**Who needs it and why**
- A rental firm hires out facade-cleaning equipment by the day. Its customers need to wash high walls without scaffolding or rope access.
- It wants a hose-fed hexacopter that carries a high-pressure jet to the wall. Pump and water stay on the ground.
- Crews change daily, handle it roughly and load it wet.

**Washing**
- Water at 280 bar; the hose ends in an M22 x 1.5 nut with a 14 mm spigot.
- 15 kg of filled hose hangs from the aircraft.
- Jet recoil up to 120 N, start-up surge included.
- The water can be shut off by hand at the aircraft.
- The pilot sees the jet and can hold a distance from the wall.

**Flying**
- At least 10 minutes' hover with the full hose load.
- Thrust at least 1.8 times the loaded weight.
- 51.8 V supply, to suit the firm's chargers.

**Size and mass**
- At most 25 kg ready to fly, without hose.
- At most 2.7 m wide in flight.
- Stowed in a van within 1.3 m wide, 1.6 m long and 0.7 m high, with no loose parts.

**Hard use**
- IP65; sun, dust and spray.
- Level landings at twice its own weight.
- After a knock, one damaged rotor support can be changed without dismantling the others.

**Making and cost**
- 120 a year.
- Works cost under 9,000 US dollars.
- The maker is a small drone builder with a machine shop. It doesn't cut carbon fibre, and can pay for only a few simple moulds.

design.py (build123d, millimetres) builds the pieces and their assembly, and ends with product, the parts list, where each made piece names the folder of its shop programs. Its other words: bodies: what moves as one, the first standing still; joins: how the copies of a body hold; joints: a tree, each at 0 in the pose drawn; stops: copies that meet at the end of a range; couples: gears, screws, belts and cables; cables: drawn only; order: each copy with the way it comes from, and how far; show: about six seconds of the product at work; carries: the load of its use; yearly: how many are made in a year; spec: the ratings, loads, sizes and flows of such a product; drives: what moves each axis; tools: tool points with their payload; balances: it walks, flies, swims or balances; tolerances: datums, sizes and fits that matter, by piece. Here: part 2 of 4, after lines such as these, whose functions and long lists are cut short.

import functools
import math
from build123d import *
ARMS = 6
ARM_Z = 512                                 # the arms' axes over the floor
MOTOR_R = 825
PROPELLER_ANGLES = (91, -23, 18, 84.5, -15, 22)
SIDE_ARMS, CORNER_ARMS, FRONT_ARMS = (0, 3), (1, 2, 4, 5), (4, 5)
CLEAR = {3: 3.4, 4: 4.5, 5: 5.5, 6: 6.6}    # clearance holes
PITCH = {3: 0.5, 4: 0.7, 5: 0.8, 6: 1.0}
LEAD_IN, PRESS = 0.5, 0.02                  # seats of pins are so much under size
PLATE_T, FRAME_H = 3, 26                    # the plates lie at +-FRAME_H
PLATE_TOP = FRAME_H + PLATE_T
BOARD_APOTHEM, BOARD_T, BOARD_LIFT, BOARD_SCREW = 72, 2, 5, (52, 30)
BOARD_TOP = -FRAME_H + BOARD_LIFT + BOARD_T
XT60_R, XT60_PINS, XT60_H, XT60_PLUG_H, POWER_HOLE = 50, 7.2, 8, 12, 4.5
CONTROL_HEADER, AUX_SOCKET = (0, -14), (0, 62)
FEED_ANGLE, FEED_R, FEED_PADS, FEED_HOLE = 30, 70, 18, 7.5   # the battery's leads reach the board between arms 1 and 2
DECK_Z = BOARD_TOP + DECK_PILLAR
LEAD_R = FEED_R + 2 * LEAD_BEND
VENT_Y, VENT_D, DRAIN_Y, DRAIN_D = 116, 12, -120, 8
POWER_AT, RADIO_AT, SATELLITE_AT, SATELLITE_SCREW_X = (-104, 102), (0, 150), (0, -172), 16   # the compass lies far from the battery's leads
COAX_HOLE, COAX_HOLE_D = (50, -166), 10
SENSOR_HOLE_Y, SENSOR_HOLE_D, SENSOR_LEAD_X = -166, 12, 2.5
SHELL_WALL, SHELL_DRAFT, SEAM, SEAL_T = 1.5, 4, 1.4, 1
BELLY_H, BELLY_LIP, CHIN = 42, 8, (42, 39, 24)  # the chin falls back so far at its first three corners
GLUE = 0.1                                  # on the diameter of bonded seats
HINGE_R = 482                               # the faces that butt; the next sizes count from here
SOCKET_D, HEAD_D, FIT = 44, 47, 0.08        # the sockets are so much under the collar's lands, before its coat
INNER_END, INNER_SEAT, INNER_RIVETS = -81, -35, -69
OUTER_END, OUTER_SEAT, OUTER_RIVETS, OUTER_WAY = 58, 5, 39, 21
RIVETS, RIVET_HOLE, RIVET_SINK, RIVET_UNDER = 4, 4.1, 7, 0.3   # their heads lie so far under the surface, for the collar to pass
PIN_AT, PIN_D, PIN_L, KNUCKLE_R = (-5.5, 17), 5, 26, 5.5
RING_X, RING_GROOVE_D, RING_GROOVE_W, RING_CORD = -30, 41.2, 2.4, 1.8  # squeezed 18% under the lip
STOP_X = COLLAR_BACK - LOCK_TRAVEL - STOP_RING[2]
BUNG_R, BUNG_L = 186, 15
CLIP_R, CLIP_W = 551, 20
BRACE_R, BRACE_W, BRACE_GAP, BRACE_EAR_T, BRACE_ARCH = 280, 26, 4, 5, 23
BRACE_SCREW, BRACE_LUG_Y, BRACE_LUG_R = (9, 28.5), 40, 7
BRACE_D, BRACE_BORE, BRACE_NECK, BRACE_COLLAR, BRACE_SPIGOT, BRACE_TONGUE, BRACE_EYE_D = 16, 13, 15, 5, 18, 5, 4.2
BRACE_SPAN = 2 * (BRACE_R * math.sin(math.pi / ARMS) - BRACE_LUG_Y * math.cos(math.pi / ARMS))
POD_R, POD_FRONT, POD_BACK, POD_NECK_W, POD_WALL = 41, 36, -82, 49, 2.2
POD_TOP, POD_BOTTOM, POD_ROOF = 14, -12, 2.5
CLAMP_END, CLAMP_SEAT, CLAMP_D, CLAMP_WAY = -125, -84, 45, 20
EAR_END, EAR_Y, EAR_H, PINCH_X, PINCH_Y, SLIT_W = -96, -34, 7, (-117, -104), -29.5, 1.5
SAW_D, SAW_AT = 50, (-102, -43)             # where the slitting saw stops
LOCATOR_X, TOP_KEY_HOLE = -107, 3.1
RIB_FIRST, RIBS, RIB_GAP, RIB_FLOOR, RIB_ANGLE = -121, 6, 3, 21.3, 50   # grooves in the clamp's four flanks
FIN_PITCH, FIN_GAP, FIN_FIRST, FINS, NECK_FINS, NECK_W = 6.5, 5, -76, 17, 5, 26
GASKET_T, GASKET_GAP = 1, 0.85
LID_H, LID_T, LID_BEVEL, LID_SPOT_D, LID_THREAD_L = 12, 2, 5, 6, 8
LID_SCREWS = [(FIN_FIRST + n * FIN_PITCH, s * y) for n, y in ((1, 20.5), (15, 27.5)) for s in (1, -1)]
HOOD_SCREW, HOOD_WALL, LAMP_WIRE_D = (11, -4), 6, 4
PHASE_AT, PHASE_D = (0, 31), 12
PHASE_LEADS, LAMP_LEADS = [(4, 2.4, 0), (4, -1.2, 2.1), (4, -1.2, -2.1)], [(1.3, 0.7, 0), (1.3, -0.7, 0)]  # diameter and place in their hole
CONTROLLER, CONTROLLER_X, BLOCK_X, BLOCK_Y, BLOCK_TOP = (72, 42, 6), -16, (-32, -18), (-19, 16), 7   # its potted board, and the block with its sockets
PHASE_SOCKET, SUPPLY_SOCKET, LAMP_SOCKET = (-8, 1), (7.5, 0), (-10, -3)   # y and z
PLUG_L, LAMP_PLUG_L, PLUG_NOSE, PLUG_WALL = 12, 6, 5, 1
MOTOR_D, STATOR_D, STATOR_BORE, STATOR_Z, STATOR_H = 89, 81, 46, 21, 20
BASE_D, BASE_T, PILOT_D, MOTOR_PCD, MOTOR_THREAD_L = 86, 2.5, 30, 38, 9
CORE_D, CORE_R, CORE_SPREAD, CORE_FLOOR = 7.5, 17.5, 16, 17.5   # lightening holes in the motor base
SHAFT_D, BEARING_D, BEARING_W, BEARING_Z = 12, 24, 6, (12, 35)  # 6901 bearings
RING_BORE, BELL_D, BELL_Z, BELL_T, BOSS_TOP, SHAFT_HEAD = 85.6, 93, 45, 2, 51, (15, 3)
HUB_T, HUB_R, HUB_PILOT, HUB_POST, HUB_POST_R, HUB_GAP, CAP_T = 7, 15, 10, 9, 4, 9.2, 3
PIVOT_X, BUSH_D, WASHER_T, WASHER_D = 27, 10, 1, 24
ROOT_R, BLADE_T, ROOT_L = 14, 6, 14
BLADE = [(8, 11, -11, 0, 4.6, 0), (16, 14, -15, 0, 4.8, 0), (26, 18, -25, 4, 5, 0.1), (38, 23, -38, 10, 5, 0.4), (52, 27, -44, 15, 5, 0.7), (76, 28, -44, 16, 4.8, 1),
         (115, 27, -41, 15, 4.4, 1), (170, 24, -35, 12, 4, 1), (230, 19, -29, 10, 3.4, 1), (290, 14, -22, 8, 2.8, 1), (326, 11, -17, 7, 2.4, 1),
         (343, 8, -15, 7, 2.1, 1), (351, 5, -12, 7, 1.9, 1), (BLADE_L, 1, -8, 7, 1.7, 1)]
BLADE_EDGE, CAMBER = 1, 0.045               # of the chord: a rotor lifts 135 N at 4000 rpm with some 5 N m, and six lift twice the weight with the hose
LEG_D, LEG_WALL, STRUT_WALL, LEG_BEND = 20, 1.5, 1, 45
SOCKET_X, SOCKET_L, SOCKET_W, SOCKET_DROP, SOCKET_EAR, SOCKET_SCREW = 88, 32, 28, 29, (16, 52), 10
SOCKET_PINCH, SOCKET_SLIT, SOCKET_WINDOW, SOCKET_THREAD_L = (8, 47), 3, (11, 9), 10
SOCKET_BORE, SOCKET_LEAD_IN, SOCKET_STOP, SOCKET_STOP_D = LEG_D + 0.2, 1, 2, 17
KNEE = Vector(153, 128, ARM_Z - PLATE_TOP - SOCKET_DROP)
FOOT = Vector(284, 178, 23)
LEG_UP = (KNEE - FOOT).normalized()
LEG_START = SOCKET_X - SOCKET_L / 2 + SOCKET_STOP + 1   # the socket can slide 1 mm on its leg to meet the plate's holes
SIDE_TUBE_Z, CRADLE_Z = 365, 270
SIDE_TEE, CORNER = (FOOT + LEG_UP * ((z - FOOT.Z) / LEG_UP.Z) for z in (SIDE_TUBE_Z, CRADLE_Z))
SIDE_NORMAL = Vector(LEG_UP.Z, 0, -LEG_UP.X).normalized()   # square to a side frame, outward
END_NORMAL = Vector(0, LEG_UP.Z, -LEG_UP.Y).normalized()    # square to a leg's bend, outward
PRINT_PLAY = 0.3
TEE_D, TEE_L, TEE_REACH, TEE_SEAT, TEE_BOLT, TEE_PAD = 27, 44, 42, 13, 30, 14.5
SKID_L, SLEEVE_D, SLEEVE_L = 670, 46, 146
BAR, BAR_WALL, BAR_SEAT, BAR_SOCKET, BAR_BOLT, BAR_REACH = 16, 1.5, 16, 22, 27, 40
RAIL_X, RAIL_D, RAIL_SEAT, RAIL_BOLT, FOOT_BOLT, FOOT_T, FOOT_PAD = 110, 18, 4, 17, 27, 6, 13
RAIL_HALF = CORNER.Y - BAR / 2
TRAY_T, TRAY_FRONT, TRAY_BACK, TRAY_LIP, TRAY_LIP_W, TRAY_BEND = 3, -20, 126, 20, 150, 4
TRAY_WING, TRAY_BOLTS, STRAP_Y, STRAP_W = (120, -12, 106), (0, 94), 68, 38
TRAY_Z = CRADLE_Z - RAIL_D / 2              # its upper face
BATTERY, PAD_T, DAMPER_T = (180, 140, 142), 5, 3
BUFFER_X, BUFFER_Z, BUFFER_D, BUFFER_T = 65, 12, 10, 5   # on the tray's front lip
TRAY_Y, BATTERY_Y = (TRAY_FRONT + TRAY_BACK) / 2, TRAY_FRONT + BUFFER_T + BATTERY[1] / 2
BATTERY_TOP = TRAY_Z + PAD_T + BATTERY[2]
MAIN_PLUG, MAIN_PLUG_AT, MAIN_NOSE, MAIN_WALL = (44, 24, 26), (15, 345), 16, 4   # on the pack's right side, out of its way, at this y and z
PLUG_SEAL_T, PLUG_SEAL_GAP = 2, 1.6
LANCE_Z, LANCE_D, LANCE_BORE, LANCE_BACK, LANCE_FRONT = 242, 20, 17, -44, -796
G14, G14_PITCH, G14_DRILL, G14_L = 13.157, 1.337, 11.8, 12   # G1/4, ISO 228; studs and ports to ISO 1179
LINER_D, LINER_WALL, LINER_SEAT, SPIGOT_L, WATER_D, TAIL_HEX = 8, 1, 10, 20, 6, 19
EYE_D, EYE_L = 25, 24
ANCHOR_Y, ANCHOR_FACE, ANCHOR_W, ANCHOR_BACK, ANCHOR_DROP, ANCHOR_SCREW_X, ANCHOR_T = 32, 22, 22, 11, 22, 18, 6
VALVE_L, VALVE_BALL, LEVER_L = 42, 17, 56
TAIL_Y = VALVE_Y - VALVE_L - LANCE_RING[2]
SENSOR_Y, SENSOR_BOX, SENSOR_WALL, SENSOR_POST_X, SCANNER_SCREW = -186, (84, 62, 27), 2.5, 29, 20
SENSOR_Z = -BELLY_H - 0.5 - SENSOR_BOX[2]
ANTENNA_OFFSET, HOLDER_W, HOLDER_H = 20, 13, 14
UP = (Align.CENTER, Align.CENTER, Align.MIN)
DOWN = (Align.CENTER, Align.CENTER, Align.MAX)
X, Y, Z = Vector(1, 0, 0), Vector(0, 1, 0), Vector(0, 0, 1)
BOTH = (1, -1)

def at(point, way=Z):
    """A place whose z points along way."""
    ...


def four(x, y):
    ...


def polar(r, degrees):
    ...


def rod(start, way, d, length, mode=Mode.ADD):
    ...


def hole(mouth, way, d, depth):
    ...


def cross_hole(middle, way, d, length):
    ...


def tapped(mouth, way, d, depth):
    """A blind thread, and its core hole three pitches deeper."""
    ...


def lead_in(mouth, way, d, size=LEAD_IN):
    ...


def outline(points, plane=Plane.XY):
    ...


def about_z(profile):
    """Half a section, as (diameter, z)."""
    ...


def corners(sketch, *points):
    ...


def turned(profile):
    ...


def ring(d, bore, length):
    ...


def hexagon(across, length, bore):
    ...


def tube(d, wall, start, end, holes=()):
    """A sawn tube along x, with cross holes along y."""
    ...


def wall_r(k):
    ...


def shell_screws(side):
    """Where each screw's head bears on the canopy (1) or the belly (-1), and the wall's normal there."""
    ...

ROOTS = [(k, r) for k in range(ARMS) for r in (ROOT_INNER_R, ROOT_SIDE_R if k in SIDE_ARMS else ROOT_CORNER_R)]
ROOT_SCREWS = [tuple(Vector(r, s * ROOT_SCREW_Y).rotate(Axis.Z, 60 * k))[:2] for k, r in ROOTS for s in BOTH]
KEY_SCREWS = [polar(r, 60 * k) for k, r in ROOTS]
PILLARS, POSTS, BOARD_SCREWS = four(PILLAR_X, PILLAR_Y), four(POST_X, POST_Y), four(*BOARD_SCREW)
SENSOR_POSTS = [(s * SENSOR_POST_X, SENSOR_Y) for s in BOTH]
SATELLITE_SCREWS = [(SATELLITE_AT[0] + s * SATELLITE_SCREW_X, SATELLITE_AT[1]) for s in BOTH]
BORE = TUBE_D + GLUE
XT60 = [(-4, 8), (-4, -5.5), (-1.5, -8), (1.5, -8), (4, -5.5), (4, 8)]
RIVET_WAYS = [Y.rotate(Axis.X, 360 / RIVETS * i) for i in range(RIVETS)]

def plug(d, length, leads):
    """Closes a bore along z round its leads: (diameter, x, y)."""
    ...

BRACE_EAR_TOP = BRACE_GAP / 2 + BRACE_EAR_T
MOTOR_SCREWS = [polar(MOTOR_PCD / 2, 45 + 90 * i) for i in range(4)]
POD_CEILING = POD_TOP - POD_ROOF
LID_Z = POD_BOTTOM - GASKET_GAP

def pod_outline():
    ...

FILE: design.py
@functools.cache
def pod_pocket():
    with BuildSketch() as pocket:
        add(pod_outline())
        offset(amount=-POD_WALL, kind=Kind.INTERSECTION)
        for (x, y), end in ((LID_SCREWS[0], -1), (LID_SCREWS[2], 1)):   # blocks for the lid's screws
            with Locations(*[(x + end * 16, s * (y + 16)) for s in BOTH]):
                RectangleRounded(40, 40, 4, mode=Mode.SUBTRACT)
        with Locations((POD_FRONT, 0)):                 # a thicker wall for the hood's screws
            Rectangle(2 * HOOD_WALL, 80, mode=Mode.SUBTRACT)
        offset(amount=-4.2)
        offset(amount=4.2)
    return pocket.sketch


def pod_plan():
    with BuildSketch() as plan:
        add(pod_outline())
        Polygon((CLAMP_END, EAR_Y), (EAR_END, EAR_Y), (EAR_END, -POD_NECK_W / 2), (POD_BACK, -POD_NECK_W / 2), (POD_BACK, POD_NECK_W / 2),
                (CLAMP_END, POD_NECK_W / 2), align=None)
        fillet(corners(plan, (EAR_END, -POD_NECK_W / 2)), 8.2)
        fillet(corners(plan, (EAR_END, EAR_Y)), 1)
    return plan.sketch


def tangent(point, r):
    """Where a line from point touches the upper half of a circle about the origin."""
    return polar(r, math.degrees(math.atan2(point.Y, point.X) + math.copysign(math.acos(r / point.length), point.X)))


def clamp_section():
    pad, root = Vector(POD_NECK_W / 2, EAR_H), (-math.sqrt((CLAMP_D / 2) ** 2 - EAR_H ** 2), EAR_H)
    touch = tangent(pad, CLAMP_D / 2)
    with BuildSketch() as section:
        with BuildLine():
            Polyline((pad.X, 0), pad, touch)
            RadiusArc(touch, root, -CLAMP_D / 2)
            Polyline(root, (EAR_Y, EAR_H), (EAR_Y, 0))
            mirror(about=Plane.XZ)
        make_face()
        fillet(corners(section, root, (root[0], -EAR_H)), 5.2)
    return section.sketch


# toward which side each flank faces, and from where to where along it the grooves run
RIB_FLANKS = [(s * angle, sorted(s * t for t in ends)) for s in BOTH for angle, ends in ((RIB_ANGLE, (-15, 8)), (180 - RIB_ANGLE, (-8, 8)))]


def make_pod_housing():
    with BuildPart() as pod:
        extrude(Plane.YZ.offset(CLAMP_END) * clamp_section(), POD_BACK - CLAMP_END, dir=X)
        extrude(pod_plan(), CLAMP_D, both=True, mode=Mode.INTERSECT)
        extrude(Pos(0, 0, POD_BOTTOM) * pod_outline(), POD_TOP - POD_BOTTOM, dir=Z)
        with Locations(*[(FIN_FIRST + (i + 0.5) * FIN_PITCH, 0, POD_TOP) for i in range(NECK_FINS - 1)]):
            Box(FIN_PITCH - FIN_GAP, NECK_W, CLAMP_D / 2 - POD_TOP, align=UP)
        extrude(Pos(0, 0, POD_BOTTOM) * pod_pocket(), POD_CEILING - POD_BOTTOM, dir=Z, mode=Mode.SUBTRACT)
        hole((CLAMP_END, 0, 0), X, BORE, CLAMP_SEAT - CLAMP_END)
        lead_in((CLAMP_END, 0, 0), X, BORE)
        hole((CLAMP_SEAT, 0, 0), X, CLAMP_WAY, POD_BACK + POD_WALL - CLAMP_SEAT)
        with BuildSketch():                             # the clamp's slit, with the saw's run-out
            with Locations((SAW_AT[0] - SAW_D / 2, SAW_AT[1])):
                SlotCenterToCenter(SAW_D, SAW_D)
        extrude(amount=SLIT_W / 2, both=True, mode=Mode.SUBTRACT)
        for x in PINCH_X:
            hole((x, PINCH_Y, 0), Z, CLEAR[4], EAR_H)
            hole((x, PINCH_Y, 0), -Z, 4, EAR_H)
        hole((LOCATOR_X, 0, 0), Y, 4, POD_NECK_W)
        hole((LOCATOR_X, 0, 0), Z, 3, CLAMP_D)
        for angle, (start, end) in RIB_FLANKS:
            with Locations(Rot(angle, 0, 0)), Locations(*[(RIB_FIRST + i * FIN_PITCH, RIB_FLOOR, start) for i in range(RIBS)]):
                Box(RIB_GAP, 2, end - start, align=(Align.CENTER, Align.MIN, Align.MIN), mode=Mode.SUBTRACT)
        hole((0, 0, POD_TOP), -Z, PILOT_D, POD_ROOF)
        lead_in((0, 0, POD_TOP), -Z, PILOT_D)
        hole((*PHASE_AT, POD_TOP), -Z, PHASE_D, POD_ROOF)
        for x, y in MOTOR_SCREWS:
            hole((x, y, POD_TOP), -Z, CLEAR[4], POD_ROOF)
        for x, y in LID_SCREWS:
            tapped((x, y, POD_BOTTOM), Z, 3, LID_THREAD_L)
        for s in BOTH:
            hole((POD_FRONT, s * HOOD_SCREW[0], HOOD_SCREW[1]), -X, 3, HOOD_WALL)
        hole((POD_FRONT, 0, HOOD_SCREW[1]), -X, LAMP_WIRE_D, HOOD_WALL)
    return pod.part


def make_phase_seal():
    """A slit bung round the phase leads, squeezed in the pod's roof. Their contacts pass the hole one by one, and then click into their plug"""
    with BuildPart() as seal:
        add(turned([(0, -1.5), (PHASE_D + 2.5, -1.5), (PHASE_D + 2.5, 0), (PHASE_D + 0.8, 0), (PHASE_D + 0.8, POD_ROOF - 0.5), (PHASE_D - 1, POD_ROOF),
                    (PHASE_D - 1, POD_ROOF + BASE_T), (0, POD_ROOF + BASE_T)]))
        for d, x, y in PHASE_LEADS:
            cross_hole((x, y, 0), Z, d, 4 * POD_ROOF + 2)
    return seal.part


def make_lamp_seal():
    return plug(LAMP_WIRE_D + 0.5, HOOD_WALL, LAMP_LEADS)


def make_pod_gasket():
    with BuildPart() as gasket:
        with BuildSketch():
            add(pod_outline())
            add(pod_pocket(), mode=Mode.SUBTRACT)
            with Locations(*LID_SCREWS):
                Circle(CLEAR[3] / 2, mode=Mode.SUBTRACT)
        extrude(amount=GASKET_T)
    return gasket.part


def make_pod_lid():
    """The speed controller's heat sink."""
    with BuildPart() as lid:
        extrude(pod_outline(), LID_H - LID_BEVEL, dir=-Z)
        extrude(lid.faces().sort_by(Axis.Z)[0], LID_BEVEL, taper=45)
        with Locations(*[(FIN_FIRST + i * FIN_PITCH, 0, -LID_T) for i in range(FINS)]):
            Box(FIN_GAP, 2 * POD_R + 2, LID_H, align=DOWN, mode=Mode.SUBTRACT)
        for x, y in LID_SCREWS:
            hole((x, y, 0), -Z, CLEAR[3], LID_T)
            hole((x, y, -LID_T), -Z, LID_SPOT_D, LID_H)
    return lid.part


def phase_section():
    with BuildSketch() as section:
        RegularPolygon(3.5, 3, rotation=-90)
        offset(amount=3.5)
    return section.sketch


def supply_section():
    return outline([(y, -x) for x, y in XT60])


def lamp_section():
    return outline([(-4, -2.5), (4, -2.5), (4, 1), (2.5, 2.5), (-4, 2.5)])


def inset(section, by):
    with BuildSketch() as smaller:
        add(section)
        offset(amount=-by, kind=Kind.INTERSECTION)
    return smaller.sketch


def keyed_plug(section, length, wall=PLUG_WALL, nose=PLUG_NOSE, gap=0):
    """Its grip lies over z = gap, and its nose under z = 0"""
    with BuildPart() as piece:
        extrude(Pos(0, 0, gap) * section, length - gap, dir=Z)
        extrude(Pos(0, 0, gap) * inset(section, wall), nose + gap, dir=-Z)
    return piece.part


def socket_mouth(x, y, z, side):
    """The place of a plug that stands out toward +x (1) or -x (-1)."""
    return Plane(origin=(x, y, z), x_dir=Y * side, z_dir=X * side).location


POD_SOCKETS = {"Phase plug": (phase_section, socket_mouth(BLOCK_X[0], *PHASE_SOCKET, -1)),
               "Supply plug": (supply_section, socket_mouth(BLOCK_X[1], *SUPPLY_SOCKET, 1)),
               "Lamp plug": (lamp_section, socket_mouth(BLOCK_X[1], *LAMP_SOCKET, 1))}


def make_phase_plug():
    return keyed_plug(phase_section(), PLUG_L)


def make_supply_plug():
    return keyed_plug(supply_section(), PLUG_L)


def make_lamp_plug():
    return keyed_plug(lamp_section(), LAMP_PLUG_L)


def make_speed_controller():
    with BuildPart() as unit:
        with Locations((CONTROLLER_X, 0, LID_Z)):
            Box(*CONTROLLER, align=UP)                  # the potted board, transistors down
        with Locations((sum(BLOCK_X) / 2, sum(BLOCK_Y) / 2, LID_Z)):
            Box(BLOCK_X[1] - BLOCK_X[0], BLOCK_Y[1] - BLOCK_Y[0], BLOCK_TOP - LID_Z, align=UP)
        for section, mouth in POD_SOCKETS.values():
            extrude(mouth * inset(section(), PLUG_WALL + PRESS / 2), PLUG_NOSE, dir=-Plane(mouth).z_dir, mode=Mode.SUBTRACT)
    return unit.part


def sector(profile, degrees):
    with BuildPart() as piece:
        revolve(Rot(0, 0, -degrees / 2) * outline(profile, Plane.XZ), Axis.Z, degrees)
    return piece.part


def make_lamp_hood():
    with BuildPart() as hood:
        add(sector([(30, -18), (52, -18), (58, -14), (61, 0), (60, 4), (45, 13), (30, 13)], 56))
        extrude(pod_outline(), 20, both=True, mode=Mode.SUBTRACT)
        add(sector([(44, -18), (70, -18), (70, 0), (44, 0)], 46), mode=Mode.SUBTRACT)
        for s in BOTH:
            hole((POD_FRONT, s * HOOD_SCREW[0], HOOD_SCREW[1]), X, CLEAR[3], 10)
            hole((POD_FRONT + 3, s * HOOD_SCREW[0], HOOD_SCREW[1]), X, 6.5, 30)
        hole((POD_FRONT, 0, HOOD_SCREW[1]), X, LAMP_WIRE_D, 10)
    return hood.part


def make_lamp():
    return sector([(44.1, -17), (52, -17), (57, -13), (60, 0), (44.1, 0)], 45)


SEAT_LOW, SEAT_HIGH = BEARING_Z[0] + BEARING_W, BEARING_Z[1]
BASE_TOP = STATOR_Z + STATOR_H
BASE_LOWER = [(PILOT_D - 1.05, BEARING_Z[0]), (PILOT_D - 0.05, BEARING_Z[0] + 0.5), (PILOT_D - 0.05, POD_TOP), (BASE_D - 1, POD_TOP), (BASE_D, POD_TOP + 0.5)]
BASE_UPPER = [(STATOR_BORE - 1.05, BASE_TOP), (STATOR_BORE - 0.05, BASE_TOP - 0.5), (STATOR_BORE - 0.05, STATOR_Z), (STATOR_BORE + 3, STATOR_Z),
              (STATOR_BORE + 3, POD_TOP + BASE_T), (BASE_D - 1, POD_TOP + BASE_T), (BASE_D, POD_TOP + BASE_T - 0.5)]
SEAT_D = BEARING_D - 0.01                   # M7
# The upper bearing is pressed on both rings down to the spacer, and stays clear of its shoulder: the shaft screw doesn't load the balls
SHOULDER_BORE, END_PLAY = 21, 0.2
BASE_INSIDE = [(SEAT_D + 1, BASE_TOP), (SEAT_D, BASE_TOP - 0.5), (SEAT_D, SEAT_HIGH - END_PLAY), (SHOULDER_BORE, SEAT_HIGH - END_PLAY),
               (SHOULDER_BORE, SEAT_LOW), (SEAT_D, SEAT_LOW), (SEAT_D, BEARING_Z[0] + 0.5), (SEAT_D + 1, BEARING_Z[0])]
CORES = [polar(CORE_R, 90 * i + s * CORE_SPREAD) for i in range(4) for s in BOTH]


def make_motor_base():
    with BuildPart() as base:
        revolve(about_z(BASE_LOWER + BASE_UPPER[::-1] + BASE_INSIDE), Axis.Z)
        for x, y in MOTOR_SCREWS:
            tapped((x, y, POD_TOP), Z, 4, MOTOR_THREAD_L)
        hole((*PHASE_AT, POD_TOP), Z, PHASE_D, BASE_T)
        for x, y in CORES:
            hole((x, y, CORE_FLOOR), Z, CORE_D, BASE_TOP)
    return base.part


TEETH, COIL_R, COIL = 36, 33, (9, 4.8, 24)


def make_stator():
    """8120 stack: a yoke, 36 teeth and their shoes."""
    with BuildPart() as stator:
        with BuildSketch():
            Circle(STATOR_D / 2)
            Circle(COIL_R + COIL[0] / 2 + 0.5, mode=Mode.SUBTRACT)
            with PolarLocations(STATOR_D / 2 - 1, TEETH, 180 / TEETH):
                Rectangle(5, 1.8, mode=Mode.SUBTRACT)
            Circle(COIL_R - COIL[0] / 2 - 0.5)
            with PolarLocations(COIL_R, TEETH):
                Rectangle(COIL[0] + 2, 2)
            Circle(STATOR_BORE / 2, mode=Mode.SUBTRACT)
        extrude(amount=STATOR_H)
    return stator.part


def make_winding():
    """The coils of the three phases, drawn as one ring round the teeth."""
    with BuildPart() as winding:
        with BuildSketch(Plane.XZ):
            with Locations((COIL_R, STATOR_H / 2)):
                RectangleRounded(COIL[0], COIL[2], 1.5)
        revolve(axis=Axis.Z)
        with BuildSketch():
            with PolarLocations(COIL_R, TEETH):
                Rectangle(COIL[0] + 2, 2)
        extrude(amount=STATOR_H, mode=Mode.SUBTRACT)
    return winding.part


def make_magnet_ring():
    with BuildPart() as rotor:
        add(ring(MOTOR_D - 0.4, RING_BORE, BELL_Z - STATOR_Z + 2))
        with BuildSketch(Plane.XY.offset(2)):
            with PolarLocations(STATOR_D / 2 + 1.5, 40):
                Rectangle(2.2, 5)
        extrude(amount=STATOR_H)
    return rotor.part


SPIGOT_Z = BASE_TOP + 1
BELL_UPPER = [(33, BOSS_TOP), (34, BOSS_TOP - 0.5), (34, BELL_Z + BELL_T), (BELL_D - 2, BELL_Z + BELL_T), (BELL_D, BELL_Z + 1)]
BELL_SPIGOT = [(RING_BORE - GLUE - 1, SPIGOT_Z), (RING_BORE - GLUE, SPIGOT_Z + 0.5), (RING_BORE - GLUE, BELL_Z), (BELL_D, BELL_Z)]
BELL_RECESS = (82.5, 34)                    # the room over the coils
BELL_BORE, BELL_NOSE, BELL_SEAT = SHAFT_D - 0.03, 15.5, 16
HUB_SCREWS = four(HUB_POST, HUB_POST)


def make_bell():
    """Balanced with its magnet ring and shaft to G6.3, by epoxy putty in the room over the coils"""
    with BuildPart() as bell:
        revolve(about_z([(BELL_SEAT, BOSS_TOP), *BELL_UPPER, *BELL_SPIGOT[::-1], (BELL_RECESS[0], SPIGOT_Z), (BELL_RECESS[0], BELL_Z),
                         (BELL_RECESS[1], BELL_Z), (BELL_RECESS[1], SPIGOT_Z), (BELL_NOSE, SPIGOT_Z), (BELL_NOSE, BASE_TOP), (BELL_BORE, BASE_TOP),
                         (BELL_BORE, BOSS_TOP - SHAFT_HEAD[1]), (BELL_SEAT, BOSS_TOP - SHAFT_HEAD[1])]), Axis.Z)
        for x, y in HUB_SCREWS:
            hole((x, y, BOSS_TOP), -Z, 3, BOSS_TOP - SPIGOT_Z)
    return bell.part


SHAFT_END, SHAFT_CORE, SHAFT_THREAD_L = BEARING_Z[0] + 0.3, 30, 11
SHAFT_LOWER = [(SHAFT_D - 1, SHAFT_END), (SHAFT_D, SHAFT_END + 0.9), (SHAFT_D, BOSS_TOP - SHAFT_HEAD[1]), (SHAFT_HEAD[0], BOSS_TOP - SHAFT_HEAD[1])]
SHAFT_UPPER = [(HUB_PILOT - 1.05, BOSS_TOP + 4), (HUB_PILOT - 0.05, BOSS_TOP + 3.5), (HUB_PILOT - 0.05, BOSS_TOP - 0.2), (SHAFT_HEAD[0], BOSS_TOP - 0.2)]


def make_motor_shaft():
    with BuildPart() as shaft:
        revolve(about_z([(0, SHAFT_END), *SHAFT_LOWER, *SHAFT_UPPER[::-1], (0, SHAFT_UPPER[0][1])]), Axis.Z)
        hole((0, 0, SHAFT_END), Z, 5, SHAFT_THREAD_L)
        hole((0, 0, SHAFT_END), Z, 5 - PITCH[5], SHAFT_CORE)
    return shaft.part


SPACER = (15, SHAFT_D + 0.1, SEAT_HIGH - SEAT_LOW)


def make_bearing_spacer():
    return ring(*SPACER)


def hub_outline():
    with BuildSketch() as plan:
        SlotCenterToCenter(2 * PIVOT_X, 2 * HUB_R)
    return plan.sketch


def make_hub():
    with BuildPart() as hub:
        extrude(hub_outline(), HUB_T)
        for x, y in HUB_SCREWS:                         # the posts carry the cap and stop the folded blades
            rod((x, y, HUB_T), Z, 2 * HUB_POST_R, HUB_GAP)
            hole((x, y, 0), Z, CLEAR[3], HUB_T + HUB_GAP)
        hole((0, 0, 0), Z, HUB_PILOT, HUB_T)
        lead_in((0, 0, 0), Z, HUB_PILOT)
        for s in BOTH:
            hole((s * PIVOT_X, 0, 0), Z, 6, HUB_T)
    return hub.part


def make_hub_cap():
    with BuildPart() as cap:
        with BuildSketch():
            add(hub_outline())
            with Locations((0, HUB_R + 3.5), (0, -HUB_R - 3.5)):
                Circle(6, mode=Mode.SUBTRACT)
            Circle(4, mode=Mode.SUBTRACT)
            with Locations(*HUB_SCREWS):
                Circle(CLEAR[3] / 2, mode=Mode.SUBTRACT)
            with Locations((PIVOT_X, 0), (-PIVOT_X, 0)):
                Circle(CLEAR[6] / 2, mode=Mode.SUBTRACT)
        extrude(amount=CAP_T)
    return cap.part


BUSH = (BUSH_D - 0.2, 6.1, HUB_GAP)


def make_blade_bush():
    return ring(*BUSH)


def make_blade_washer():
    """Its tab lies between two of the hub's posts, so that the blade slips on it and the spring doesn't"""
    with BuildPart() as washer:
        with BuildSketch():
            Circle(WASHER_D / 2)
            with Locations((HUB_POST - 2 - PIVOT_X, 0)):
                RectangleRounded(PIVOT_X / 2, 2 * (HUB_POST - HUB_POST_R) - 0.4, 1, align=(Align.MIN, Align.CENTER))
            Circle(BUSH_D / 2, mode=Mode.SUBTRACT)
        extrude(amount=WASHER_T)
    return washer.part


def make_wave_washer():
    """Drawn a tenth into the washer under it and the cap over it."""
    room, strip = HUB_GAP - BLADE_T - 2 * WASHER_T, 0.3
    crest = [(x, (room - strip) / 2 + (room - strip + 0.2) / 2 * math.cos(math.pi * x / 8)) for x in range(-12, 13, 2)]
    with BuildPart() as spring:
        with BuildSketch(Plane.XZ):
            with BuildLine():
                low, high = Spline(*crest), Spline(*[(x, z + strip) for x, z in crest])
                for end in (0, 1):
                    Line(low @ end, high @ end)
            make_face()
        extrude(amount=WASHER_D / 2, both=True)
        add(Pos(0, 0, -1) * ring(20, 10.5, room + 2), mode=Mode.INTERSECT)
    return spring.part


def blade_section(x, lead, trail, angle, thick, share, hand):
    """A cambered aerofoil with a round nose, and a land at its trailing edge."""
    def place(y, z):
        return Vector(x, hand * y, y * math.tan(math.radians(angle)) + z)

    def side(sign):
        points, front = [], lead - BLADE_EDGE / 2
        for i in range(9):
            s = i / 8 * (0.2 + 0.8 * i / 8)
            mean, swell = share * CAMBER * (lead - trail) * 4 * s * (1 - s), 2.9 * s ** 0.6 * (1 - s)
            points.append(place(front + (trail - front) * s, mean + sign * (BLADE_EDGE + (thick - BLADE_EDGE) * swell) / 2))
        return points
    upper, lower = side(1), side(-1)
    return Wire([Edge.make_spline(upper, parameters=list(range(9))), Edge.make_line(upper[-1], lower[-1]),
                 Edge.make_spline(lower[::-1], parameters=list(range(9))), Edge.make_spline([lower[0], place(lead, 0), upper[0]], parameters=[0, 1, 2])])


def blade(hand):
    """Half of a 30 x 11 inch folding propeller, from its pivot along +x. Blades are weighed, paired, and sanded under the tip to within 8 g mm."""
    with BuildPart() as piece:
        add(Solid.make_loft([blade_section(*row, hand) for row in BLADE]))
        with BuildSketch():
            with Locations((ROOT_L / 2, 0)):
                SlotCenterToCenter(ROOT_L, 2 * ROOT_R)
        extrude(amount=BLADE_T / 2, both=True)
        cross_hole((0, 0, 0), Z, BUSH_D, BLADE_T)
    return piece.part


def make_blade_ccw():
    return blade(1)


def make_blade_cw():
    return blade(-1)


# ================================================================ landing gear
def socket_section():
    ear_w, ear_drop = SOCKET_EAR
    with BuildSketch() as section:
        Rectangle(SOCKET_W, SOCKET_DROP, align=(Align.CENTER, Align.MAX))
        Rectangle(ear_w, ear_drop, align=(Align.CENTER, Align.MAX))
        with Locations((0, -SOCKET_DROP)):
            Circle(SOCKET_W / 2)
        fillet(corners(section, (ear_w / 2, -40), (-ear_w / 2, -40)), 4.2)
    return section.sketch


def make_leg_socket():
    with BuildPart() as socket:
        extrude(Plane.YZ * socket_section(), SOCKET_L / 2, both=True)
        mouth = (SOCKET_L / 2, 0, -SOCKET_DROP)
        hole(mouth, -X, SOCKET_STOP_D, SOCKET_L)
        hole(mouth, -X, SOCKET_BORE, SOCKET_L - SOCKET_STOP)
        lead_in(mouth, -X, SOCKET_BORE, SOCKET_LEAD_IN)
        cross_hole((0, 0, -SOCKET_WINDOW[1]), X, SOCKET_WINDOW[0], SOCKET_L)
        with Locations((0, 0, -SOCKET_DROP)):
            Box(SOCKET_L, SOCKET_SLIT, SOCKET_DROP, align=DOWN, mode=Mode.SUBTRACT)
        for s in BOTH:
            hole((s * SOCKET_PINCH[0], 0, -SOCKET_PINCH[1]), Y, CLEAR[4], SOCKET_W)
            hole((s * SOCKET_PINCH[0], 0, -SOCKET_PINCH[1]), -Y, 4, SOCKET_W)
        for x, y in four(SOCKET_SCREW, SOCKET_SCREW):
            tapped((x, y, 0), -Z, 4, SOCKET_THREAD_L)
    return socket.part


LEG_PATH = [Vector(LEG_START - KNEE.X, 0, 0), Vector(0, 0, 0), FOOT + LEG_UP * TEE_SEAT - KNEE]
LEG_HOLES = [(FOOT + LEG_UP * TEE_BOLT - KNEE, SIDE_NORMAL), (SIDE_TEE - KNEE, SIDE_NORMAL), (CORNER - KNEE, END_NORMAL)]


def mirrored(part):
    with BuildPart() as piece:
        add(part)
        mirror(about=Plane.XZ, mode=Mode.REPLACE)
    return piece.part


@functools.cache
def make_leg_a():
    """Rear right and front left, from its knee."""
    with BuildPart() as leg:
        with BuildLine():
            FilletPolyline(*LEG_PATH, radius=LEG_BEND)
        with BuildSketch(Plane.YZ.offset(LEG_PATH[0].X)):
            Circle(LEG_D / 2)
            Circle(LEG_D / 2 - LEG_WALL, mode=Mode.SUBTRACT)
        sweep()
        ends = leg.faces().filter_by(GeomType.PLANE)
        chamfer([end.outer_wire().edge() for end in ends], LEAD_IN)
        for middle, way in LEG_HOLES:
            cross_hole(middle, way, CLEAR[4], LEG_D + 2)
    return leg.part


def make_leg_b():
    return mirrored(make_leg_a())


TEE_BRANCH = Vector(-LEG_UP.Y, 0, math.sqrt(1 - LEG_UP.Y ** 2))


def bolt_pads(middle, way, reach):
    rod(Vector(middle) - Vector(way) * reach, way, 11, 2 * reach)


def socket_bore(mouth, way, d, depth):
    hole(mouth, way, d + PRINT_PLAY, depth)
    lead_in(mouth, way, d + PRINT_PLAY, 0.8)


def make_tee():
    with BuildPart() as tee:
        rod((-TEE_L / 2, 0, 0), X, TEE_D, TEE_L)
        rod((0, 0, 0), TEE_BRANCH, TEE_D - 1, TEE_REACH)
        for middle in (Vector(), TEE_BRANCH * TEE_BOLT):
            bolt_pads(middle, Y, TEE_PAD)
            cross_hole(middle, Y, CLEAR[4], 2 * TEE_PAD)
        for s in BOTH:
            socket_bore((s * TEE_L / 2, 0, 0), -X * s, LEG_D, TEE_L / 2)
        socket_bore(TEE_BRANCH * TEE_REACH, -TEE_BRANCH, LEG_D, TEE_REACH - TEE_SEAT)
    return tee.part


@functools.cache
def make_corner_clamp_a():
    with BuildPart() as clamp:
        rod(LEG_UP * -18, LEG_UP, TEE_D, 36)
        with BuildSketch(Plane.YZ):
            RectangleRounded(BAR_SOCKET, BAR_SOCKET, 3)
        extrude(amount=-BAR_REACH)
        bolt_pads((0, 0, 0), END_NORMAL, TEE_PAD)
        for s in BOTH:
            socket_bore(LEG_UP * (18 * s), LEG_UP * -s, LEG_D, 18)
        with Locations((-BAR_SEAT, 0, 0)):
            Box(BAR_REACH, BAR + PRINT_PLAY, BAR + PRINT_PLAY, align=(Align.MAX, Align.CENTER, Align.CENTER), mode=Mode.SUBTRACT)
        chamfer(clamp.faces().sort_by(Axis.X)[0].inner_wires()[0].edges(), 1)
        cross_hole((0, 0, 0), END_NORMAL, CLEAR[4], 2 * TEE_PAD)
        cross_hole((-BAR_BOLT, 0, 0), Y, CLEAR[4], BAR_SOCKET)
    return clamp.part


def make_corner_clamp_b():
    return mirrored(make_corner_clamp_a())


def make_skid():
    return tube(LEG_D, STRUT_WALL, -SKID_L / 2, SKID_L / 2, (-FOOT.Y, FOOT.Y))


def make_side_tube():
    return tube(LEG_D, STRUT_WALL, TEE_SEAT - SIDE_TEE.Y, SIDE_TEE.Y - TEE_SEAT, (TEE_BOLT - SIDE_TEE.Y, SIDE_TEE.Y - TEE_BOLT))


SLEEVE_START = FOOT.Y + TEE_L / 2


def make_skid_sleeve():
    with BuildPart() as sleeve:
        Cylinder(SLEEVE_D / 2, SLEEVE_L, align=UP)
        fillet(sleeve.edges().filter_by(GeomType.CIRCLE).sort_by(Axis.Z)[-1], 14)
        fillet(sleeve.edges().filter_by(GeomType.CIRCLE).sort_by(Axis.Z)[0], 3)
        hole((0, 0, 0), Z, LEG_D, SKID_L / 2 - SLEEVE_START)
    return sleeve.part


BAR_HALF = CORNER.X - BAR_SEAT
SLEEVE_HOLE = 7.2                           # crush sleeves pass the near wall and stand on the far one
BAR_SLEEVES = [(X * (s * RAIL_X + t * FOOT_BOLT), -Y) for s in BOTH for t in BOTH] + [(Vector(), -Z)]
BAR_HOLES = BAR_SLEEVES + [(X * (s * (CORNER.X - BAR_BOLT)), Y) for s in BOTH]


def make_crossbar():
    with BuildPart() as bar:
        with BuildSketch(Plane.YZ):
            Rectangle(BAR, BAR)
            Rectangle(BAR - 2 * BAR_WALL, BAR - 2 * BAR_WALL, mode=Mode.SUBTRACT)
        extrude(amount=BAR_HALF, both=True)
        for middle, way in BAR_HOLES:
            cross_hole(middle, way, CLEAR[4], BAR)
        for middle, way in BAR_SLEEVES:
            hole(middle, way, SLEEVE_HOLE, BAR)
    return bar.part


def make_rail_foot():
    with BuildPart() as foot:
        with BuildSketch(Plane.XZ):
            SlotCenterToCenter(2 * FOOT_BOLT, BAR)
        extrude(amount=FOOT_T)
        rod((0, 0, 0), -Y, RAIL_D + 6, 26)
        bolt_pads((0, -RAIL_BOLT, 0), Z, FOOT_PAD)
        socket_bore((0, -26, 0), Y, RAIL_D, 26 - RAIL_SEAT)
        cross_hole((0, -RAIL_BOLT, 0), Z, CLEAR[4], 2 * FOOT_PAD)
        for s in BOTH:
            hole((s * FOOT_BOLT, 0, 0), -Y, CLEAR[4], FOOT_T)
    return foot.part


RAIL_HOLES = (RAIL_BOLT - RAIL_HALF, *TRAY_BOLTS, RAIL_HALF - RAIL_BOLT)


def make_rail():
    with BuildPart() as rail:
        add(tube(RAIL_D, STRUT_WALL, RAIL_SEAT - RAIL_HALF, RAIL_HALF - RAIL_SEAT, RAIL_HOLES))
        for x in TRAY_BOLTS:
            hole((x, 0, 0), Y, SLEEVE_HOLE, RAIL_D)
    return rail.part


CRUSH_D, CRUSH_BORE = 7, 4.3
RAIL_FLOOR = -round(math.sqrt((RAIL_D / 2 - STRUT_WALL) ** 2 - (CRUSH_D / 2) ** 2), 1)
CRUSH_SLEEVE, RAIL_SLEEVE = ((CRUSH_D, CRUSH_BORE, length) for length in (BAR - BAR_WALL, RAIL_D / 2 - RAIL_FLOOR))


def make_crush_sleeve():
    return ring(*CRUSH_SLEEVE)


def make_rail_sleeve():
    return ring(*RAIL_SLEEVE)


ANCHOR_SCREWS = [(s * ANCHOR_SCREW_X, ANCHOR_Y) for s in BOTH]
STRAP_X = BATTERY[0] / 2 + 2


def tray_floor():
    """The flat between the two bends."""
    wing_x, wing_front, wing_back = TRAY_WING
    with BuildSketch() as floor:
        with Locations((0, (wing_front + wing_back) / 2)):
            RectangleRounded(2 * wing_x, wing_back - wing_front, 6)
        with Locations((0, TRAY_Y)):
            Rectangle(TRAY_LIP_W, TRAY_BACK - TRAY_FRONT - 2 * TRAY_BEND)
        with Locations(*[(s * RAIL_X, y) for s in BOTH for y in TRAY_BOLTS], *ANCHOR_SCREWS):
            Circle(CLEAR[4] / 2, mode=Mode.SUBTRACT)
        with Locations((STRAP_X, STRAP_Y), (-STRAP_X, STRAP_Y)):
            SlotCenterToCenter(STRAP_W, 4, rotation=90, mode=Mode.SUBTRACT)
        with Locations((0, 82)), GridLocations(20, 0, 7, 1):   # drains
            SlotOverall(46, 10, rotation=90, mode=Mode.SUBTRACT)
    return floor.sketch


def make_battery_tray():
    with BuildPart() as tray:
        extrude(tray_floor(), TRAY_T, dir=-Z)
        for edge, s in ((TRAY_FRONT, -1), (TRAY_BACK, 1)):
            with BuildSketch(Plane.YZ):
                with Locations((edge - s * TRAY_BEND, TRAY_BEND)):
                    Circle(TRAY_BEND + TRAY_T)
                    Circle(TRAY_BEND, mode=Mode.SUBTRACT)
                    Rectangle(20, 20, align=(Align.MIN if s > 0 else Align.MAX, Align.MAX), mode=Mode.INTERSECT)
                with Locations((edge + s * TRAY_T / 2, TRAY_BEND)):
                    Rectangle(TRAY_T, TRAY_LIP - TRAY_T - TRAY_BEND, align=(Align.CENTER, Align.MIN))
            extrude(amount=TRAY_LIP_W / 2, both=True)
        for s in BOTH:
            hole((s * BUFFER_X, TRAY_FRONT, BUFFER_Z), -Y, CLEAR[3], TRAY_T)
    return tray.part


def make_battery_buffer():
    return turned([(3, 0), (BUFFER_D, 0), (BUFFER_D - 1, BUFFER_T), (0, BUFFER_T), (0, BUFFER_T - 1), (3, BUFFER_T - 1)])


def make_battery_pad():
    with BuildPart() as pad:
        with BuildSketch():
            with Locations((0, (TRAY_WING[1] + TRAY_WING[2]) / 2)):
                RectangleRounded(BATTERY[0] - 6, TRAY_WING[2] - TRAY_WING[1], 6)
        extrude(amount=PAD_T)
    return pad.part

MAIN_MOUTH = socket_mouth(BATTERY[0] / 2, MAIN_PLUG_AT[0] - BATTERY_Y, MAIN_PLUG_AT[1] - TRAY_Z - PAD_T, 1)


def main_section():
    with BuildSketch() as section:
        Rectangle(*MAIN_PLUG[:2])
        chamfer(section.vertices().group_by(Axis.X)[-1], 6)    # its key
    return section.sketch


def make_battery():
    with BuildPart() as battery:
        with BuildSketch():
            RectangleRounded(*BATTERY[:2], 6)
        extrude(amount=BATTERY[2])
        chamfer(battery.edges().group_by(Axis.Z)[-1], 2)
        extrude(MAIN_MOUTH * inset(main_section(), MAIN_WALL + PRESS / 2), MAIN_NOSE, dir=-X, mode=Mode.SUBTRACT)  # its socket lies level, and drains
        with Locations((0, -BATTERY[1] / 2, BATTERY[2] - 30)):  # grip
            Box(90, 24, 22, mode=Mode.SUBTRACT)
    return battery.part


def make_battery_plug():
    return keyed_plug(main_section(), MAIN_PLUG[2], MAIN_WALL, MAIN_NOSE, PLUG_SEAL_GAP)


def make_plug_seal():
    """Squeezed 20% between the plug's shoulder and the pack"""
    with BuildPart() as seal:
        with BuildSketch():
            add(inset(main_section(), 0.5))
            add(inset(main_section(), MAIN_WALL), mode=Mode.SUBTRACT)
        extrude(amount=PLUG_SEAL_T)
    return seal.part


def make_battery_strap():
    height = BATTERY_TOP - TRAY_Z + TRAY_T
    with BuildPart() as strap:
        with BuildSketch(Plane.XZ):
            with Locations((0, height / 2 - TRAY_T)):
                RectangleRounded(BATTERY[0] + 3, height + 3, 1.6)
                Rectangle(BATTERY[0], height, mode=Mode.SUBTRACT)
        extrude(amount=STRAP_W / 2, both=True)
    return strap.part


# ================================================================ lance (z along it, toward the nozzle)
SPIGOT_D, LINER_SOCKET = LANCE_BORE - GLUE, LINER_D + 0.1
TAIL_L = TAIL_Y - LANCE_BACK
LANCE_L = LANCE_BACK - LANCE_FRONT
G14_RELIEF = (11, 2.5)


def make_lance_tube():
    return ring(LANCE_D, LANCE_BORE, LANCE_L)


def make_lance_liner():
    return ring(LINER_D, LINER_D - 2 * LINER_WALL, LANCE_L - 2 * (SPIGOT_L - LINER_SEAT))


def lance_end(shoulder):
    """A G1/4 stud under z = 0, and a spigot for the tube above shoulder."""
    relief_d, relief_w = G14_RELIEF
    top = shoulder + SPIGOT_L
    stud = [(WATER_D, -G14_L), (relief_d, -G14_L), (G14, 1 - G14_L), (G14, -relief_w), (relief_d, -relief_w), (relief_d, 0)]
    spigot = [(SPIGOT_D, shoulder), (SPIGOT_D, top - 0.5), (SPIGOT_D - 1, top), (LINER_SOCKET, top), (LINER_SOCKET, top - LINER_SEAT), (WATER_D, top - LINER_SEAT)]
    return stud, spigot


def make_lance_head():
    stud, spigot = lance_end(0)
    return turned(stud + spigot)


def make_lance_tail():
    """The face of its hexagon presses the bonded seal on the valve."""
    stud, spigot = lance_end(TAIL_L)
    with BuildPart() as tail:
        revolve(about_z([*stud, (SPIGOT_D, 0), *spigot]), Axis.Z)
        add(hexagon(TAIL_HEX, TAIL_L, WATER_D))
    return tail.part


EYE_TOP = CRADLE_Z - BAR / 2 - LANCE_Z


def make_lance_eye():
    with BuildPart() as eye:
        with BuildSketch(Plane.XZ) as section:
            Circle(EYE_D / 2)
            Polygon((EYE_D / 2, 0), (EYE_D / 2, 4), (7, EYE_TOP), (-7, EYE_TOP), (-EYE_D / 2, 4), (-EYE_D / 2, 0), align=None)
        extrude(amount=EYE_L / 2, both=True)
        cross_hole((0, 0, 0), Y, LANCE_D + GLUE, EYE_L)
        lead_in((0, -EYE_L / 2, 0), Y, LANCE_D + GLUE)
        hole((0, 0, 0), Z, 4, EYE_TOP)
    return eye.part


ANCHOR_TOP = TRAY_Z - TRAY_T - LANCE_Z
PORT_L, PORT_DRILLED = G14_L + 1, G14_L + 3.5


def make_hose_anchor():
    """Turns the water from the hose forward into the lance, and takes the hose's weight and the recoil"""
    with BuildPart() as anchor:
        with BuildSketch(Plane.XY.offset(-ANCHOR_DROP)) as body:
            with Locations((0, (ANCHOR_BACK - ANCHOR_FACE) / 2)):
                RectangleRounded(ANCHOR_W, ANCHOR_FACE + ANCHOR_BACK, 1.5)
        extrude(amount=ANCHOR_DROP + ANCHOR_TOP)
        with BuildSketch(Plane.XY.offset(ANCHOR_TOP)) as flange:
            add(body.sketch_local)
            SlotCenterToCenter(2 * ANCHOR_SCREW_X + 2, 10)
            fillet(corners(flange, *four(ANCHOR_W / 2, 5)), 4.2)
        extrude(amount=-ANCHOR_T)
        for s in BOTH:
            hole((s * ANCHOR_SCREW_X, 0, ANCHOR_TOP), -Z, 4, ANCHOR_T)
        for way, length in ((Y, ANCHOR_FACE), (Z, ANCHOR_DROP)):   # two G1/4 ports
            hole(way * -length, way, G14, PORT_L)
            hole(way * -length, way, G14_DRILL, PORT_DRILLED)
            hole(way * -length, way, WATER_D, length + WATER_D / 2 + 0.5)
    return anchor.part


def make_hose_swivel():
    """G1/4 stud above. Below, a male M22 x 1.5 for the hose's nut, with the 14 mm bore that seals on the hose's spigot."""
    with BuildPart() as swivel:
        revolve(about_z([(WATER_D, G14_L), (G14, G14_L), (G14, 0), (20, 0), (20, -21), (22, -22), (22, -35), (20, -36), (15, -36), (14, -35), (14, -24),
                         (WATER_D, -24)]), Axis.Z)
        with BuildSketch():
            RegularPolygon(11, 6, major_radius=False)
            Circle(9, mode=Mode.SUBTRACT)
        extrude(amount=-8)
    return swivel.part


def make_valve_body():
    with BuildPart() as valve:
        with BuildSketch():
            RegularPolygon(11, 6, major_radius=False, rotation=30)
        extrude(amount=VALVE_L)
        rod((0, 0, 0), -Z, G14, G14_L)
        hole((0, 0, VALVE_L), -Z, G14, PORT_L)
        hole((0, 0, -G14_L), Z, WATER_D, VALVE_L + G14_L)
        cross_hole((0, 0, VALVE_BALL), X, 12, 16)
        hole((-11, 0, VALVE_BALL), X, 7, 3)
    return valve.part


def make_valve_lever():
    with BuildPart() as lever:
        rod((-7.95, 0, 0), X, 11.95, 15.9)             # the ball, drawn as a plug
        rod((-15, 0, 0), X, 6.95, 8)
        cross_hole((0, 0, 0), Z, WATER_D, 12)
        with BuildSketch(Plane.YZ.offset(-15)):
            with Locations((0, LEVER_L / 2)):
                SlotCenterToCenter(LEVER_L, 12, rotation=90)
        extrude(amount=-5)
    return lever.part


BALLS_Z = 40


def make_coupler():
    with BuildPart() as coupler:
        revolve(about_z([(G14, 0), (20, 0), (21, 1), (21, 19), (26, 19), (28, 21), (28, 31), (27, 32), (27, 36), (28, 37), (28, 47), (26, 49),
                         (12, 49), (12, 27), (WATER_D, 27), (WATER_D, PORT_L), (G14, PORT_L)]), Axis.Z)
        with BuildSketch(Plane.XY.offset(10)):
            RegularPolygon(11, 6, major_radius=False)
            Circle(9, mode=Mode.SUBTRACT)
        extrude(amount=8)
        with Locations((0, 0, BALLS_Z)), PolarLocations(7.4, 6):   # the balls that its sleeve holds in the plug's groove
            Sphere(2)
    return coupler.part


def make_nozzle():
    """Pencil jet on a 1/4 inch quick plug."""
    with BuildPart() as nozzle:
        with BuildSketch(Plane.XY.offset(60)) as grip:
            Polygon((20, 0), (12, 9.5), (-12, 9.5), (-20, 0), (-12, -9.5), (12, -9.5), align=None)
            fillet(grip.vertices(), 4)
        extrude(amount=5)
        revolve(about_z([(0, 27), (11, 27), (12, 28), (12, BALLS_Z - 1.5), (10.8, BALLS_Z - 0.3), (10.8, BALLS_Z + 0.3), (12, BALLS_Z + 1.5),
                         (12, 49), (16, 49), (18, 60), (0, 60)]), Axis.Z)
        hole((0, 0, 27), Z, WATER_D, 28)
        hole((0, 0, 65), -Z, 10, 6)
        hole((0, 0, 65), -Z, 1.2, 12)
    return nozzle.part


# ================================================================ standard parts
BUTTON_HEADS = {3: (5.7, 1.65), 4: (7.6, 2.2), 5: (9.5, 2.75), 6: (10.5, 3.3)}
CAP_HEADS = {3: (5.5, 3), 4: (7, 4)}
KEYS = {3: 2, 4: 2.5, 5: 3, 6: 4}
LOCKNUTS = {4: (7, 3.2, 5)}


@functools.cache
def make_screw(name):
    kind, size = name.split()
    d, length = (float(v) for v in size.lstrip("M").split("x"))
    with BuildPart() as screw:
        if kind == "ISO7380":
            head, high = BUTTON_HEADS[d]
            add(turned([(0, 0), (head, 0), (head, 0.15 * high), (0.9 * head, 0.4 * high), (0.7 * head, 0.75 * high), (0.45 * head, high), (0, high)]))
        else:
            head, high = CAP_HEADS.get(d, (5.5, 2.4))
            Cylinder(head / 2, high, align=UP)
        Cylinder(d / 2, length, align=DOWN)
        with BuildSketch(Plane.XY.offset(high)):
            RegularPolygon(KEYS[round(d)] / 2, 6, major_radius=False)
        extrude(amount=-0.6 * high, mode=Mode.SUBTRACT)
    return screw.part


@functools.cache
def make_locknut(d):
    across, hexagon, high = LOCKNUTS[d]
    with BuildPart() as nut:
        with BuildSketch():
            RegularPolygon(across / 2, 6, major_radius=False)
        extrude(amount=hexagon)
        Cylinder(across / 2 - 0.3, high, align=UP)
        hole((0, 0, 0), Z, d, high)
    return nut.part


def make_o_ring(bore, cord):
    with BuildPart() as seal:
        Torus((bore + cord) / 2, cord / 2)
    return seal.part


# ================================================================ where each copy stands
CENTRE = Pos(0, 0, ARM_Z)
ARM = [CENTRE * Rot(0, 0, 60 * k) for k in range(ARMS)]
HINGE = [arm * Pos(HINGE_R, 0, 0) for arm in ARM]
POD = [arm * Pos(MOTOR_R, 0, 0) for arm in ARM]
ROTOR = [pod * Rot(0, 0, angle - 60 * k) for k, (pod, angle) in enumerate(zip(POD, PROPELLER_ANGLES))]
PIVOT = [rotor * Rot(0, 0, turn) * Pos(PIVOT_X, 0, 0) for rotor in ROTOR for turn in (0, 180)]
BRACE_CLAMP = [arm * Pos(BRACE_R, 0, 0) for arm in ARM]
BRACE = [BRACE_CLAMP[k] * Pos(0, s * BRACE_LUG_Y, -BRACE_EAR_TOP - BRACE_TONGUE / 2) * Rot(0, 0, s * 120) for k in SIDE_ARMS for s in BOTH]
BRACE_EYE = [brace * end for brace in BRACE for end in (Pos(), Pos(BRACE_SPAN, 0, 0) * Rot(0, 0, 180))]
HOLDER = [BRACE_CLAMP[k] * Rot(0, 0, turn) * Pos(0, BRACE_LUG_Y, -BRACE_EAR_TOP) * Rot(0, 0, side) for k, turn, side in zip(FRONT_ARMS, (0, 180), (-105, 105))]
QUARTERS = [(1, 1), (1, -1), (-1, -1), (-1, 1)]       # right rear, right front, left front, left rear
LEG_SOCKET = [Pos(sx * SOCKET_X, sy * KNEE.Y, ARM_Z - PLATE_TOP) * Rot(0, 0, 90 - 90 * sx) for sx, sy in QUARTERS]
HALF_TURNS = [Rot(0, 0, 0), Rot(0, 0, 180)]
LANCE = Pos(0, 0, LANCE_Z) * Rot(90, 0, 0)            # its z is -y
SENSOR = CENTRE * Pos(0, SENSOR_Y, SENSOR_Z)
FEED = CENTRE * Rot(0, 0, FEED_ANGLE)
BATTERY_AT = Pos(0, BATTERY_Y, TRAY_Z + PAD_T)
FLIP = Rot(180, 0, 0)


def quarter(v, sx, sy):
    return Vector(sx * v.X, sy * v.Y, v.Z)


def tee_place(middle, through, branch):
    return Plane(origin=middle, x_dir=through, z_dir=branch - through * branch.dot(through)).location


def each(places, *own):
    return [place * spot for place in places for spot in own]


def spots(points, z, way=Z):
    return [at((x, y, z), way) for x, y in points]


def bolts(joints):
    """Heads and nuts of cross bolts, from (middle, way to the head, half the grip)."""
    return ([at(middle + way * half, way) for middle, way, half in joints], [at(middle - way * half, -way) for middle, way, half in joints])


def flipped(v):
    return Vector(v.X, -v.Y, v.Z)


# Cross bolts through round tubes are shear pins: their lock nuts are only snugged.
FRAME_BOLTS, FRAME_NUTS = bolts([(quarter(middle, *q), quarter(way, *q), TEE_PAD) for q in QUARTERS for middle, way in (
    (FOOT, SIDE_NORMAL), (FOOT + LEG_UP * TEE_BOLT, SIDE_NORMAL), (SIDE_TEE, SIDE_NORMAL), (SIDE_TEE - Y * TEE_BOLT, SIDE_NORMAL), (CORNER, END_NORMAL))])
BAR_BOLTS, BAR_NUTS = bolts([(quarter(CORNER - X * BAR_BOLT, *q), Y * q[1], BAR_SOCKET / 2) for q in QUARTERS])
FOOT_BOLTS, FOOT_NUTS = bolts([(quarter(Vector(RAIL_X + s * FOOT_BOLT, CORNER.Y - FOOT_T / 2, CRADLE_Z), *q), Y * q[1], (BAR + FOOT_T) / 2) for q in QUARTERS for s in BOTH])
RAIL_BOLTS, RAIL_NUTS = bolts([(quarter(Vector(RAIL_X, RAIL_HALF - RAIL_BOLT, CRADLE_Z), *q), Z, FOOT_PAD) for q in QUARTERS])
TRAY_SCREWS, TRAY_NUTS = bolts([(Vector(s * RAIL_X, y, CRADLE_Z - TRAY_T / 2), Z, (RAIL_D + TRAY_T) / 2) for s in BOTH for y in TRAY_BOLTS])
CROSSBAR = each(HALF_TURNS, Pos(0, CORNER.Y, CRADLE_Z))  # rear, front
CRUSH = [at(middle - way * (BAR / 2 - BAR_WALL), way) for middle, way in BAR_SLEEVES]
SHELL_SEATS = [CENTRE * at(*screw) for side in BOTH for screw in shell_screws(side)]
CAP_Z = BOSS_TOP + HUB_T + HUB_GAP


def rivets(x):
    return [at(X * x + way * (SOCKET_D / 2 - RIVET_UNDER), way) for way in RIVET_WAYS]


AT = {
    "Lower plate": [CENTRE * Pos(0, 0, -PLATE_TOP)],
    "Upper plate": [CENTRE * Pos(0, 0, FRAME_H)],
    "Root saddle": [ARM[k] * Pos(r, 0, 0) for k, r in ROOTS],
    "Root cap": [ARM[k] * Pos(r, 0, 0) * FLIP for k, r in ROOTS],
    "Key screw": each([CENTRE], *spots(KEY_SCREWS, PLATE_TOP)),
    "Saddle screw": each([CENTRE], *spots(ROOT_SCREWS, -PLATE_TOP, -Z)),
    "Cap screw": each([CENTRE], *spots(ROOT_SCREWS, PLATE_TOP)),
    "Shell post": [CENTRE * Pos(x, y) * Rot(0, 0, 0 if x > 0 else 180) for x, y in POSTS],
    "Frame pillar": each([CENTRE], *spots(PILLARS, -FRAME_H)),
    "Lower plate screw": each([CENTRE], *spots(POSTS + PILLARS, -PLATE_TOP, -Z)),
    "Upper plate screw": each([CENTRE], *spots(POSTS + PILLARS, PLATE_TOP)),
    "Canopy": [CENTRE],
    "Belly shell": [CENTRE],
    "Nose seal": [CENTRE],
    "Tail seal": [CENTRE],
    "Flank seal": [CENTRE * turn * flip for turn in HALF_TURNS for flip in (Pos(), FLIP)],
    "Socket seal": each([CENTRE], *spots(four(SOCKET_X, KNEE.Y), 0.2 - BELLY_H)),
    "Sensor grommet": [CENTRE * Pos(0, SENSOR_HOLE_Y, -BELLY_H)],
    "Coax grommet": [CENTRE * Pos(s * COAX_HOLE[0], COAX_HOLE[1], -BELLY_H) for s in BOTH],
    "Post grommet": each([CENTRE], *spots(SENSOR_POSTS, -BELLY_H)),
    "Sealing washer": SHELL_SEATS,
    "Canopy screw": each(SHELL_SEATS[:4], Pos(0, 0, SEAL_T - 0.2)),
    "Belly screw": each(SHELL_SEATS[4:], Pos(0, 0, SEAL_T - 0.2)),
    "Arm grommet": [arm * at((wall_r(k), 0, 0), X) for k, arm in enumerate(ARM)],
    "Lead grommet": [FEED * Pos(LEAD_R, 0, -BELLY_H)],
    "Vent": [CENTRE * Pos(0, VENT_Y, -BELLY_H)],
    "Drain": [CENTRE * Pos(0, DRAIN_Y, -BELLY_H)],
    "Distribution board": [CENTRE * Pos(0, 0, BOARD_TOP - BOARD_T)],
    "Board spacer": each([CENTRE], *spots(BOARD_SCREWS, -FRAME_H)),
    "Board screw": each([CENTRE], *spots(BOARD_SCREWS, -PLATE_TOP, -Z)),
    "Deck pillar": each([CENTRE], *spots(BOARD_SCREWS, BOARD_TOP)),
    "Deck": [CENTRE * Pos(0, 0, DECK_Z)],
    "Deck screw": each([CENTRE], *spots(BOARD_SCREWS, DECK_Z + PLATE_T)),
    "Motor socket": each(ARM, Pos(XT60_R, 0, BOARD_TOP)),
    "Motor plug": each(ARM, Pos(XT60_R, 0, BOARD_TOP + XT60_H)),
    "Stop receiver": [CENTRE * Pos(*CONTROL_HEADER, BOARD_TOP)],
    "Damping pad": [CENTRE * Pos(0, 0, DECK_Z + PLATE_T)],
    "Flight controller": [CENTRE * Pos(0, 0, DECK_Z + PLATE_T + DAMPER_T)],
    "Power module": [CENTRE * Pos(*POWER_AT, PLATE_TOP)],
    "Radio": [CENTRE * Pos(*RADIO_AT, PLATE_TOP)],
    "Satellite receiver": [CENTRE * Pos(*SATELLITE_AT, PLATE_TOP)],
    "Receiver screw": each([CENTRE], *spots(SATELLITE_SCREWS, FRAME_H, -Z)),
    "Sensor box": [SENSOR],
    "Sensor box screw": each([CENTRE], *spots(SENSOR_POSTS, -FRAME_H)),
    "Camera": [SENSOR * Pos(0, SENSOR_WALL - SENSOR_BOX[1] / 2, SENSOR_WALL + 11)],
    "Scanner base": [SENSOR],
    "Scanner window": [SENSOR],
    "Scanner screw": each([SENSOR], *spots(four(SCANNER_SCREW, SCANNER_SCREW), SENSOR_WALL)),
    "Side arm tube": [ARM[k] for k in SIDE_ARMS],
    "Corner arm tube": [ARM[k] for k in CORNER_ARMS],
    "Root insert": [ARM[k] * Pos(r, 0, 0) for k, r in ROOTS],
    "Root bung": each(ARM, Pos(BUNG_R, 0, 0) * Plane.YZ.location),
    "Pod bung": each(POD, Pos(CLAMP_SEAT + 0.5 - BUNG_L, 0, 0) * Plane.YZ.location),
    "Inner socket": HINGE,
    "Outer socket": HINGE,
    "Outer tube": HINGE,
    "Lock collar": HINGE,
    "Collar ring": each(HINGE, at((RING_X, 0, 0), X)),
    "Stop ring": each(HINGE, at((STOP_X, 0, 0), X)),
    "Hinge pin": each(HINGE, Pos(*PIN_AT, -PIN_L / 2)),
    "Inner rivet": each(HINGE, *rivets(INNER_RIVETS)),
    "Outer rivet": each(HINGE, *rivets(OUTER_RIVETS)),
    "Hose clip": each(ARM, Pos(CLIP_R, 0, 0)),
    "Brace saddle": each(BRACE_CLAMP, FLIP),
    "Brace cap": BRACE_CLAMP,
    "Brace clamp screw": each(BRACE_CLAMP, *spots(four(*BRACE_SCREW), BRACE_EAR_TOP)),
    "Brace tube": BRACE,
    "Brace end": BRACE_EYE,
    "Brace screw": each(BRACE_EYE, at((0, 0, -BRACE_TONGUE / 2), -Z)),
    "Antenna holder": HOLDER,
    "Holder screw": each(HOLDER, at((0, 0, -4), -Z)),
    "Antenna": each(HOLDER, Pos(0, ANTENNA_OFFSET, -HOLDER_H)),
    "Antenna nut": each(HOLDER, Pos(0, ANTENNA_OFFSET, 0)),
